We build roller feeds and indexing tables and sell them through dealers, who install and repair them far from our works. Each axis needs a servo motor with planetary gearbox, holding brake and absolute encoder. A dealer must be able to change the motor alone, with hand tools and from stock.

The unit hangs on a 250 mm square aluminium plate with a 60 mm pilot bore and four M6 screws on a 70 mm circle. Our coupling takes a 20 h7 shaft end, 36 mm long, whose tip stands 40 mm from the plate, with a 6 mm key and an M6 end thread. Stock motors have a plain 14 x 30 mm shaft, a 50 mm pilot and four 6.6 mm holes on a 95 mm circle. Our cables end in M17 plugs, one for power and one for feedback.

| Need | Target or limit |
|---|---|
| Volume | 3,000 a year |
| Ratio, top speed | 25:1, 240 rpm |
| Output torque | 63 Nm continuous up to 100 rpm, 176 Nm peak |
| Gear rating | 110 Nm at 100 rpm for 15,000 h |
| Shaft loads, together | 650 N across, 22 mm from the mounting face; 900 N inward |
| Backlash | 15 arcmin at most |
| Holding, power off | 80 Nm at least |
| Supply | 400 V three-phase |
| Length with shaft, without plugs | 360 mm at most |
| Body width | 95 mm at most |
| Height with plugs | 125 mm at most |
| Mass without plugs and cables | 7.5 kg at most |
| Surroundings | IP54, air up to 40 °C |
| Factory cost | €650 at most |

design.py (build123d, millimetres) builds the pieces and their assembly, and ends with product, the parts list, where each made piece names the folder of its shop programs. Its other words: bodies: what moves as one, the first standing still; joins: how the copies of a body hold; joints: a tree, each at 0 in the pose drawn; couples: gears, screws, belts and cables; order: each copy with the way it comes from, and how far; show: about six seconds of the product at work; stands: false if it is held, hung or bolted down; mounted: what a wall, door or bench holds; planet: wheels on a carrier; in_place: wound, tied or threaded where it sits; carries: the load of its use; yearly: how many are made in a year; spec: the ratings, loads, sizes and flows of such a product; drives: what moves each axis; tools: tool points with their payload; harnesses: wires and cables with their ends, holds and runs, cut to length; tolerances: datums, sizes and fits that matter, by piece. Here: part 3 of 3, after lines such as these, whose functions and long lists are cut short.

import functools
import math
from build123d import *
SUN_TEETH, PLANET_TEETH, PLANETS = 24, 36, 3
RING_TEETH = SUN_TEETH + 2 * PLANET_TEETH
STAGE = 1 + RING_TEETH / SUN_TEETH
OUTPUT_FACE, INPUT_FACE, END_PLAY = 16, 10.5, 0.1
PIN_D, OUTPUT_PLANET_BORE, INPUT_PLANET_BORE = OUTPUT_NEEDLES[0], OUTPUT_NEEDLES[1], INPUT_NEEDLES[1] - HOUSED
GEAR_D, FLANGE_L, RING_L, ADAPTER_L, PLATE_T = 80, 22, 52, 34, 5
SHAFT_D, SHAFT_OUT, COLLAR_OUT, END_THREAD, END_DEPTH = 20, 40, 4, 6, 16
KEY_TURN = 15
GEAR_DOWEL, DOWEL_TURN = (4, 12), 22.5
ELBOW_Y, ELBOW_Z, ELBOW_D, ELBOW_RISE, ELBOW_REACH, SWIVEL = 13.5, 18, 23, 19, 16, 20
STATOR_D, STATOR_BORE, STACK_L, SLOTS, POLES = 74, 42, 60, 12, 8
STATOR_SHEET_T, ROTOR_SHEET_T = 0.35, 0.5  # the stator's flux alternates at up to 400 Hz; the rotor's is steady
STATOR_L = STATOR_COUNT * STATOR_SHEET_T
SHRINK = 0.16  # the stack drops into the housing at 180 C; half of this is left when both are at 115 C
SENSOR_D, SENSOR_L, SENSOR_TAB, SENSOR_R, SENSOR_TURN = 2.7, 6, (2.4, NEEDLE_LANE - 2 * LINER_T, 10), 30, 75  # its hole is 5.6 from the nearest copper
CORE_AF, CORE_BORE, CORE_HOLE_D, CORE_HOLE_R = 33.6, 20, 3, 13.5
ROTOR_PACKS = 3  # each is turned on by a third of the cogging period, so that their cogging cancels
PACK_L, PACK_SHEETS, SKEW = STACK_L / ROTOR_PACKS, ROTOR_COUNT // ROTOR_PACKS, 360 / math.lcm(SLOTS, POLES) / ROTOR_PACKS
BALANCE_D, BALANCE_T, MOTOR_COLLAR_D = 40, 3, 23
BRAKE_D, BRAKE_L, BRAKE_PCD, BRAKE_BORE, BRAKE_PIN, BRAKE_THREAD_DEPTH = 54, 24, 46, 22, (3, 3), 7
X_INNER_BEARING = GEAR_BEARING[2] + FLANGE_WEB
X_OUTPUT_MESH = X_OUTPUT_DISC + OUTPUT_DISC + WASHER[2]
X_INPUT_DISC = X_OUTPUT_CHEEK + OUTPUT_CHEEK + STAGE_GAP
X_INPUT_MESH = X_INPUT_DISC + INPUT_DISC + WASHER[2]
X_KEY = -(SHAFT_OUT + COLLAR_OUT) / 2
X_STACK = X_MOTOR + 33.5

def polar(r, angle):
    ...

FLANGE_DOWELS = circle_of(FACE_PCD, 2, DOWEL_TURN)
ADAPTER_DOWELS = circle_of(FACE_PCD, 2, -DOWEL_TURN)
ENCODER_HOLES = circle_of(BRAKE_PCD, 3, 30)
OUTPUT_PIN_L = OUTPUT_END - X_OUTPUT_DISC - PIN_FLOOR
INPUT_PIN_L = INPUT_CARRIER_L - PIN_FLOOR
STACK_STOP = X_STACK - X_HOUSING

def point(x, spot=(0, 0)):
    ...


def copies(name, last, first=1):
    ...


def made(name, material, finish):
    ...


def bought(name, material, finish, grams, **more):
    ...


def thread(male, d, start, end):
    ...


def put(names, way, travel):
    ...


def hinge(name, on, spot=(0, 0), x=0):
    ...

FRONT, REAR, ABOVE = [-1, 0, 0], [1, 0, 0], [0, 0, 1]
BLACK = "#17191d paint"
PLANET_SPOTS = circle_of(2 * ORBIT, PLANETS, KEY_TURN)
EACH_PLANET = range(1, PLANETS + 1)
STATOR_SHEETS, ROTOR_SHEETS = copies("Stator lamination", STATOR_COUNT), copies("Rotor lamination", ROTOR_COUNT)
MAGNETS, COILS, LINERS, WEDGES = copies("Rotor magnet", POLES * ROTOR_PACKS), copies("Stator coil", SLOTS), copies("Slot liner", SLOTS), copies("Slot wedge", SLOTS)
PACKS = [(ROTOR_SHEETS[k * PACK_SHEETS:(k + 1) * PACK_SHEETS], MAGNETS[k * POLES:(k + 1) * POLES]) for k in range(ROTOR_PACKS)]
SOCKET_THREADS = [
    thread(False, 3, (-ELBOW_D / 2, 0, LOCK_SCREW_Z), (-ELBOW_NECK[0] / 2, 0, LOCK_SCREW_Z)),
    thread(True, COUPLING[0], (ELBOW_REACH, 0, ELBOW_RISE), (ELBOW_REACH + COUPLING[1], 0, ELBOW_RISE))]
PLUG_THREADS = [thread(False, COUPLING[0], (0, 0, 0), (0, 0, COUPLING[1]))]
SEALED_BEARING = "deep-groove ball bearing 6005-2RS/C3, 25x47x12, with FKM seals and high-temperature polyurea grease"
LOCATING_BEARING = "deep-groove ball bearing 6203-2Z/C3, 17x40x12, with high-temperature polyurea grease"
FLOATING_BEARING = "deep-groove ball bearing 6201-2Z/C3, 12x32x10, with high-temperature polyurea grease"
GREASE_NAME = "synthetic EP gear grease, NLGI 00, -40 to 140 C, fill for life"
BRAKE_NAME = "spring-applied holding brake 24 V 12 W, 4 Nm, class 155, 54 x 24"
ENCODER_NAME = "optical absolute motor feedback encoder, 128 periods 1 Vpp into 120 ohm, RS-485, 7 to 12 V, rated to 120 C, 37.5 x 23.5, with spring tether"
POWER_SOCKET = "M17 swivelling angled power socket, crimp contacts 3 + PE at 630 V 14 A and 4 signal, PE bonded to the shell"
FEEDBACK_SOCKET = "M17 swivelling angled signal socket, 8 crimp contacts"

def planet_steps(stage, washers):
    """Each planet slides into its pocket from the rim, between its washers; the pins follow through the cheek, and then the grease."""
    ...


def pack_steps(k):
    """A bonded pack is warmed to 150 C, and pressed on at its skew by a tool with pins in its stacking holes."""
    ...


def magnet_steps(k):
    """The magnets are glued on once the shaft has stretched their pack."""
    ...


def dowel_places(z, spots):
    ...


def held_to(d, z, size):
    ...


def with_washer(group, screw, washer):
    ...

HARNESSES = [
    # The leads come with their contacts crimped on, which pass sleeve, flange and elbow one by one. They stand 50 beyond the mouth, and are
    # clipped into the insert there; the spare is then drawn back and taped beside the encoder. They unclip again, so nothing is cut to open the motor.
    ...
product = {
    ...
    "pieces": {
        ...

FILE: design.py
        **made("Heat barrier", "phenolic laminate", "#6b4423 plastic"),
        "Gear bearing outer": bought(SEALED_BEARING, "bearing steel 100Cr6", "blackened steel", 56),
        "Gear bearing inner": bought(SEALED_BEARING, "bearing steel 100Cr6", "steel", 24),
        "Front bearing outer": bought(LOCATING_BEARING, "bearing steel 100Cr6", "steel", 47),
        "Front bearing inner": bought(LOCATING_BEARING, "bearing steel 100Cr6", "steel", 18),
        "Rear bearing outer": bought(FLOATING_BEARING, "bearing steel 100Cr6", "steel", 27),
        "Rear bearing inner": bought(FLOATING_BEARING, "bearing steel 100Cr6", "steel", 10),
        "Flange O-ring": {"bought": "ORING 59x1.5"},
        "Front O-ring": {"bought": "ORING 70x1.5", "material": "rubber FKM"},
        "Rear O-ring": {"bought": "ORING 71x1.5", "material": "rubber FKM"},
        "Socket O-ring": {"bought": "ORING 18x1.5", "material": "rubber FKM"},
        "Gear dowel": {"bought": "ISO2338 4x12"},
        "Shield dowel": {"bought": "ISO2338 3x8"},
        "Stator pin": {"bought": "ISO2338 3x6"},
        "Ring screw": {"bought": "ISO4762 M4x25"},
        "Clamp screw": {"bought": "ISO4762 M5x16"},
        "Motor bolt": {"bought": "ISO4762 M6x25", "finish": "zinc steel"},
        "Shield screw": {"bought": "ISO4762 M4x12"},
        "Keeper screw": {"bought": "ISO10642 M3x8"},
        "Brake screw": {"bought": "ISO4762 M3x20"},
        "Hub screw": {"bought": "ISO4762 M4x10"},
        "Encoder screw": {"bought": "ISO4762 M3x8"},
        "Earth screw": {"bought": "ISO4762 M4x8"},
        "Cover screw": {"bought": "ISO4762 M3x10"},
        "Socket screw": {"bought": "ISO4762 M2.5x8"},
        "Swivel screw": {"bought": "ISO4026 M3x4"},
        "Port screw": {"bought": "ISO4026 M4x4"},
        "Output key": bought("parallel key DIN 6885 A 6x6x28", "steel C45", "steel", 7.5),
        "Brake key": bought("parallel key DIN 6885 A 3x3x10", "steel C45", "steel", 0.7),
        "Shim": bought("shim ring 25x31x0.5", "spring steel", "steel", 1),
        "Bearing spacer": bought("support ring DIN 988 S 25x35x2", "spring steel", "steel", 7),
        "Output circlip": bought("circlip DIN 471 25x1.2", "spring steel", "blackened steel", 2, flexible=True),
        "Motor circlip": bought("circlip DIN 471 17x1", "spring steel", "blackened steel", 1, flexible=True),
        "Clamp circlip": bought("circlip DIN 471 17x1", "spring steel", "blackened steel", 1, flexible=True),
        "Brake circlip": bought("circlip DIN 471 10x1", "spring steel", "blackened steel", 0.5, flexible=True),
        "Earth lock washer": bought("serrated lock washer DIN 6798 A 4.3", "spring steel", "zinc steel", 0.14),
        "Cover lock washer": bought("serrated lock washer DIN 6798 A 3.2", "spring steel", "zinc steel", 0.06),  # they bite through the paint, and earth the cover
        "Bore circlip": bought("circlip DIN 472 47x1.75", "spring steel", "blackened steel", 7, flexible=True),
        "Pilot bush": bought("sintered bronze bush ISO 2795 6x10x10", "sintered bronze", "bronze", 3.4),
        "Output needle bearing": bought("full-complement needle bearing set 10x13x15.8: 24 needle rollers 1.5x15.8 G2, -2 to -4 um, set in grease", "bearing steel 100Cr6", "steel", 5.3),
        "Input needle bearing": bought("drawn cup needle roller bearing HK 1010, 10x14x10", "bearing steel 100Cr6", "steel", 4.1),
        "Output grease": bought(GREASE_NAME, "grease", "#c8a45a plastic", 2),
        "Input grease": bought(GREASE_NAME, "grease", "#c8a45a plastic", 1.3),
        "Access plug": bought("push-in plug with an 8 mm head for a 6 mm hole", "PA6", "black plastic", 0.15),
        "Shaft seal": bought("radial shaft seal 17x30x5", "rubber FKM", "black rubber", 5),
        "Wave washer": bought("wave washer for a 32 mm bearing, 0.3 thick, 2.5 free height", "spring steel", "steel", 0.5, flexible=True),
        "Slot liner": bought("aramid paper slot liner 0.25 thick, creased", "card", "#e8dcb5 plastic", 0.6),
        "Slot wedge": bought("aramid paper slot wedge and phase separator 0.25 thick, hot formed", "card", "#e8dcb5 plastic", 0.4),
        "Stator coil": bought("enamelled copper winding wire 0.65 mm, grade 2, class 180, 48 turns", "copper", "copper", 22),
        "Temperature sensor": bought("KTY84-130 winding temperature sensor, in a double polyester-aramid sleeve for reinforced insulation, with leads", "PET", "white plastic", 0.1),
        "Lead sleeve": bought("silicone-glass insulating sleeve, 4.5 bore, 7 long", "silicone", "white plastic", 0.07),
        "Rotor magnet": bought("NdFeB loaf magnet N42SH 20x13x3.5", "NdFeB", "nickel", 6.1),
        "Rotor wrap": bought("resin-impregnated glass banding tape 0.2 thick", "glass fibre", "#c9b56b plastic", 2.8),
        "Brake": bought(BRAKE_NAME, "steel", "zinc steel", 290, threads=[thread(False, 3, (x, y, BRAKE_L), (x, y, BRAKE_L - BRAKE_THREAD_DEPTH)) for x, y in ENCODER_HOLES]),
        "Brake disc": bought(BRAKE_NAME, "steel", "blackened steel", 18),
        "Brake hub": bought("square brake hub 15 x 12, bore 10 with keyway", "steel C45", "blackened steel", 13),
        "Encoder": bought(ENCODER_NAME, "aluminium", "aluminium", 65),
        "Encoder shaft": bought(ENCODER_NAME, "stainless steel 303", "steel", 13),
        "Socket flange": bought("swivel flange 25 x 25 for M17 angled sockets, with its neck's seal, contact faces bare", "zinc", BLACK, 16),
        "Power socket": bought(POWER_SOCKET, "zinc", BLACK, 45, threads=SOCKET_THREADS),
        "Power insert": bought(POWER_SOCKET, "PBT-GF30 V0", "black plastic", 2),
        "Feedback socket": bought(FEEDBACK_SOCKET, "zinc", BLACK, 45, threads=SOCKET_THREADS),
        "Feedback insert": bought(FEEDBACK_SOCKET, "PBT-GF30 V0", "black plastic", 2),
        "Power plug": bought("M17 power plug, 8 pins, 630 V 14 A", "brass", "nickel", 70, threads=PLUG_THREADS),
        "Feedback plug": bought("M17 signal plug, 8 pins", "brass", "nickel", 65, threads=PLUG_THREADS),
        "Rating label": bought("self-adhesive polyester label 51x23", "PET", "#9a9a9c plastic", 0.2),
        "Warning label": bought("self-adhesive polyester label 30x23, printed with the hot-surface sign ISO 7010 W017", "PET", "#c4c0b4 plastic", 0.15),
        "Gearbox label": bought("self-adhesive polyester label 32x18", "PET", "#dcdcd8 plastic", 0.1),
    },
    "bodies": {
        "frame": ["Output flange-1"],
        "output": ["Output shaft-1", "Output key-1", "Shim-1", "Output circlip-1", "Pilot bush-1", "Bearing spacer-1", *copies("Gear bearing inner", 2),
                   *copies("Output pin", 3), *copies("Output grease", 3), *copies("Thrust washer", 6)],
        "carrier": ["Input carrier-1", "Output sun-1", *copies("Input pin", 3), *copies("Input grease", 3), *copies("Thrust washer", 12, 7)],
        "rotor": ["Motor shaft-1", "Input shaft-1", "Input sun-1", "Clamp ring-1", "Clamp screw-1", "Clamp circlip-1", "Gear bearing inner-3", "Front bearing inner-1", "Rear bearing inner-1",
                  "Motor circlip-1", *ROTOR_SHEETS, *MAGNETS, *copies("Balancing plate", 2), "Rotor wrap-1", "Brake key-1", "Brake hub-1", "Brake disc-1", "Brake circlip-1", "Encoder shaft-1", "Hub screw-1"],
        **{f"{stage.lower()} planet {k}": [f"{stage} planet-{k}", f"{stage} needle bearing-{k}"] for stage in ("Output", "Input") for k in EACH_PLANET},
    },
    # Keys, dowels and the shaft seal are drawn at their nominal size and grip by their tolerance; the access plug has ribs
    # Screws without a lock washer are set with threadlocker; socket screws, port screw, stator pin and the adapter's face on the ring gear with sealant
    "joins": [
        *[[f"Gear bearing outer-{k}", "Output flange-1", "press"] for k in (1, 2)],
        *[[name, "Output shaft-1", "press"] for name in ("Output key-1", "Pilot bush-1", *copies("Gear bearing inner", 2), *copies("Output pin", 3))],
        *[[pin, "Input carrier-1", "press"] for pin in copies("Input pin", 3)],
        *[[f"Input needle bearing-{k}", f"Input planet-{k}", "press"] for k in EACH_PLANET],
        ["Output sun-1", "Input carrier-1", "press"],
        *[[name, "Output flange-1", "press"] for name in copies("Gear dowel", 2)],
        *[[name, "Adapter-1", "press"] for name in ("Gear bearing outer-3", "Access plug-1", *copies("Gear dowel", 4, 3))],
        *[[name, "Input shaft-1", "press"] for name in ("Input sun-1", "Gear bearing inner-3")],
        ["Thrust plate-1", "Adapter-1", "glue"],
        ["Clamp ring-1", "Input shaft-1", "clamp"],
        ["Input shaft-1", "Motor shaft-1", "clamp"],
        ["Shaft seal-1", "Front shield-1", "press"],
        *[[name, "Housing-1", "press"] for name in (*copies("Shield dowel", 2), "Stator pin-1")],
        *[[a, b, "glue"] for stack in (STATOR_SHEETS, *(sheets for sheets, _ in PACKS)) for a, b in zip(stack, stack[1:])],  # their bonding varnish, baked under pressure
        *[[sheet, "Housing-1", "press"] for sheet in STATOR_SHEETS],
        ["End insulator-1", STATOR_SHEETS[0], "glue"],  # the winding's varnish bonds insulators, liners, coils, wedges and sensor
        ["End insulator-2", STATOR_SHEETS[-1], "glue"],
        *[[coil, other, "glue"] for coil, liner in zip(COILS, LINERS) for other in (liner, "End insulator-1", "End insulator-2")],
        *[[wedge, coil, "glue"] for wedge, coil in zip(WEDGES, COILS)],
        ["Temperature sensor-1", WEDGES[SENSOR_TURN * SLOTS // 360], "glue"],
        *[[coil, "Stator board-1", "solder"] for coil in COILS],
        *[[name, "Motor shaft-1", "press"] for name in ("Front bearing inner-1", "Rear bearing inner-1", "Brake key-1", "Brake hub-1", *copies("Balancing plate", 2), *ROTOR_SHEETS)],
        *[[magnet, other, "glue"] for sheets, magnets in PACKS for magnet in magnets for other in (sheets[PACK_SHEETS // 2], "Rotor wrap-1")],
        ["Lead sleeve-1", "Rear shield-1", "glue"],
        ["Rating label-1", "Housing-1", "glue"],
        ["Warning label-1", "Housing-1", "glue"],
        ["Gearbox label-1", "Ring gear-1", "glue"],
    ],

    "joints": [
        hinge("output", "frame", x=X_INNER_BEARING),
        hinge("carrier", "frame", x=X_INPUT_DISC),  # it floats on its planets and in the output shaft's bush
        hinge("rotor", "frame", x=X_STACK),
        *[hinge(f"output planet {k}", "output", spot, X_OUTPUT_MESH + OUTPUT_FACE / 2) for k, spot in zip(EACH_PLANET, PLANET_SPOTS)],
        *[hinge(f"input planet {k}", "carrier", spot, X_INPUT_MESH + INPUT_FACE / 2) for k, spot in zip(EACH_PLANET, PLANET_SPOTS)],
    ],
    "couples": [
        {"follows": "carrier", "drive": "output", "ratio": STAGE, "between": ["Output sun-1", "Output planet-1"], "planet": True},
        {"follows": "rotor", "drive": "carrier", "ratio": STAGE, "between": ["Input sun-1", "Input planet-1"], "planet": True},
        *[{"follows": f"output planet {k}", "drive": "output", "ratio": -RING_TEETH / PLANET_TEETH, "between": [f"Output planet-{k}", "Ring gear-1"], "planet": True} for k in EACH_PLANET],
        *[{"follows": f"input planet {k}", "drive": "carrier", "ratio": -RING_TEETH / PLANET_TEETH, "between": [f"Input planet-{k}", "Ring gear-1"], "planet": True} for k in EACH_PLANET],
    ],
    # 2.7 Nm x 25 x 0.94 = 63 Nm; the drive caps the peak at the gearbox's 176 Nm; 6000 rpm / 25 = 1440 degrees a second.
    # The rated torque is continuous up to the gearbox's rated 100 rpm: 62 W of copper, 14 of iron, 12 of brake and 42 of gear loss then leave
    # the housing near 110 C and the winding near 135 C, on a 250 mm aluminium plate in air of 40 C. The top speed is for moves whose mean speed stays under that.
    "drives": [{"joint": "output", "by": ["Stator coil-1", "Rotor magnet-1"], "rated": 63, "peak": 176, "speed": 1440, "brake": True}],
    "tools": [{"on": "Output shaft-1", "at": point(X_KEY), "payload_kg": 66}],
    "harnesses": HARNESSES,
    "tolerances": {
        "Output flange": {"features": dowel_places(FLANGE_L - GEAR_DOWEL[1] / 4, FLANGE_DOWELS)},
        "Ring gear": {"features": dowel_places(GEAR_DOWEL[1] / 4, FLANGE_DOWELS) + dowel_places(RING_L - GEAR_DOWEL[1] / 4, ADAPTER_DOWELS)},
        "Adapter": {"features": dowel_places(GEAR_DOWEL[1] / 4, ADAPTER_DOWELS)},
        "Output planet": held_to(OUTPUT_PLANET_BORE, OUTPUT_FACE / 2, "H6"),
        "Output pin": held_to(PIN_D, OUTPUT_PIN_L / 2, "h5"),
        "Input pin": held_to(PIN_D, INPUT_PIN_L / 2, "h5"),
        "Housing": held_to(STATOR_D, STACK_STOP + STATOR_L / 2, "H7"),
        "Stator lamination": held_to(STATOR_D + SHRINK, STATOR_SHEET_T / 2, [-0.045, 0.045]),
        "Rotor lamination": held_to(CORE_BORE, ROTOR_SHEET_T / 2, [-0.01, 0.05]),
        "Balancing plate": held_to(CORE_BORE, BALANCE_T / 2, "H7"),
    },
    "order": [
        put("Output shaft-1", REAR, 80),
        put("Pilot bush-1", REAR, 35),
        *planet_steps("Output", copies("Thrust washer", 6)),
        put(["Gear bearing outer-2", "Gear bearing inner-2"], FRONT, 70),  # pressed by its inner ring
        put("Bearing spacer-1", FRONT, 60),
        {"group": "flange", "steps": [put("Output flange-1", REAR, 40), put(copies("Gear dowel", 2), REAR, 15), put("Flange O-ring-1", REAR, 10)]},
        put("@flange", FRONT, 70),  # warmed to 90 C, it slips over the outer ring
        put(["Gear bearing outer-1", "Gear bearing inner-1"], FRONT, 55),  # pressed by both rings at once, onto spacer and web
        put("Shim-1", FRONT, 45),
        put("Output circlip-1", FRONT, 45),
        put("Output key-1", [0, *polar(1, KEY_TURN)], 10),
        put("Ring gear-1", REAR, 40),
        put(copies("Ring screw", 4), FRONT, 35),
        {"group": "input stage", "steps": [
            put("Input carrier-1", REAR, 10),
            put("Output sun-1", FRONT, 15),
            *planet_steps("Input", copies("Thrust washer", 12, 7))]},
        put("@input stage", REAR, 55),
        {"group": "adapter", "steps": [
            put("Adapter-1", REAR, 40),
            put(copies("Gear dowel", 4, 3), FRONT, 15),
            put("Thrust plate-1", FRONT, 15),
            {"group": "input shaft", "steps": [
                put("Input shaft-1", REAR, 30),
                put("Input sun-1", FRONT, 15),
                put(["Gear bearing outer-3", "Gear bearing inner-3"], REAR, 30)]},
            put("@input shaft", REAR, 50),
            put("Bore circlip-1", REAR, 20),
            {"group": "clamp", "steps": [put("Clamp ring-1", REAR, 15), put("Clamp screw-1", ABOVE, 30)]},
            put("@clamp", REAR, 20),
            put("Clamp circlip-1", REAR, 10)]},
        put("@adapter", REAR, 20),
        put(copies("Ring screw", 8, 5), REAR, 45),
        put("Motor plate-1", REAR, 10),
        put("Gearbox label-1", ABOVE, 10),
        {"group": "motor", "steps": [
            put("Housing-1", REAR, 110),
            put("Shield dowel-1", FRONT, 10),
            put("Shield dowel-2", REAR, 10),
            {"group": "stator", "steps": [
                *[put(sheet, REAR, 3) for sheet in STATOR_SHEETS],
                put("End insulator-1", FRONT, 10),
                put("End insulator-2", REAR, 10),
                put(LINERS, REAR, 75),
                {"put": COILS, "in_place": "wound"},
                put(WEDGES, REAR, 75),
                put("Temperature sensor-1", REAR, 20),
                put("Stator board-1", REAR, 10)]},
            put("@stator", REAR, 95),
            put("Stator pin-1", [0, 0, -1], 10),
            {"group": "rotor", "steps": [
                put("Motor shaft-1", REAR, 180),
                put("Balancing plate-1", REAR, 125),  # warmed to 250 C, it slips along the seat
                *[step for k in range(ROTOR_PACKS) for step in pack_steps(k)],
                *[step for k in range(ROTOR_PACKS) for step in magnet_steps(k)],
                put("Balancing plate-2", REAR, 60),
                {"put": ["Rotor wrap-1"], "in_place": "wound"},
                put("Bearing keeper-1", FRONT, 60),
                put(["Front bearing outer-1", "Front bearing inner-1"], FRONT, 55),
                put("Motor circlip-1", FRONT, 45),
                put(["Rear bearing outer-1", "Rear bearing inner-1"], REAR, 50),
                put("Brake key-1", [0, 1, 0], 6),
                put("Brake hub-1", REAR, 30),  # pressed with the shaft's drive end on the anvil, so that no bearing takes the force
                put("Brake circlip-1", REAR, 20),
                put("Front shield-1", FRONT, 55),
                put(copies("Keeper screw", 3), REAR, 15),
                put("Shaft seal-1", FRONT, 40),
                put("Front O-ring-1", REAR, 140)]},
            put("@rotor", FRONT, 150),
            put(copies("Shield screw", 4), FRONT, 20),
            {"group": "rear shield", "steps": [put("Rear shield-1", REAR, 45), put("Lead sleeve-1", FRONT, 15), put("Rear O-ring-1", FRONT, 10), put("Wave washer-1", FRONT, 15)]},
            put("@rear shield", REAR, 50),
            put(copies("Shield screw", 8, 5), REAR, 45),
            put(["Brake-1", "Brake disc-1"], REAR, 40),
            put(copies("Brake screw", 3), REAR, 40),
            put("Heat barrier-1", REAR, 15),
            put(["Encoder-1", "Encoder shaft-1"], REAR, 15),
            put("Hub screw-1", REAR, 25),  # the encoder's angle to the poles is stored in it at the final test
            put(copies("Encoder screw", 3), REAR, 35),
            put(copies("Socket O-ring", 2), ABOVE, 10),
            put(copies("Socket flange", 2), ABOVE, 10),
            put(copies("Socket screw", 8), ABOVE, 20),
            put(["Power socket-1", "Feedback socket-1"], ABOVE, 15),
            put("Swivel screw-1", FRONT, 10),
            put("Swivel screw-2", [*polar(-1, SWIVEL), 0], 10),
            *with_washer("earth", "Earth screw-1", "Earth lock washer-1"),
            put("Power insert-1", REAR, 20),
            put("Feedback insert-1", [*polar(1, SWIVEL), 0], 20),
            put("Cover gasket-1", REAR, 20),
            put("Encoder cover-1", REAR, 25),
            *[step for k in range(1, 5) for step in with_washer(f"cover screw {k}", f"Cover screw-{k}", f"Cover lock washer-{k}")],
            put("Port screw-1", ABOVE, 10),
            put(["Rating label-1", "Warning label-1"], [0, -1, 0], 10)]},
        put("@motor", REAR, 40),  # the clamp screw is tightened only now, through the access hole
        put(copies("Motor bolt", 4), REAR, 30),
        put("Access plug-1", ABOVE, 10),
        put("Power plug-1", REAR, 20),
        put("Feedback plug-1", [*polar(1, SWIVEL), 0], 20),
    ],
    "show": [{"move": {"output": 90}, "seconds": 1}, {"move": {"output": 180}, "seconds": 1}, {"move": {"output": 540}, "seconds": 2.5, "steady": True}, {"move": {"output": 0}, "seconds": 2}],
    "stands": False,
    "mounted": ["Output flange-1"],
    "carries": [{"on": ["Output shaft-1"], "newtons": 650}],
    "spec": {
        "grams": 6200,  # without brake, plugs and cables
        "volts": 400,
        "ip": 54,
        "mates": [["Output flange-1", "PCD 70"], ["Output shaft-1", "M6"]],
        "loads": [{"joint": "output", "newton_metres": 110}, {"on": "Output shaft-1", "newtons": 900, "way": [1, 0, 0], "at": point(-SHAFT_OUT)}],
    },
}
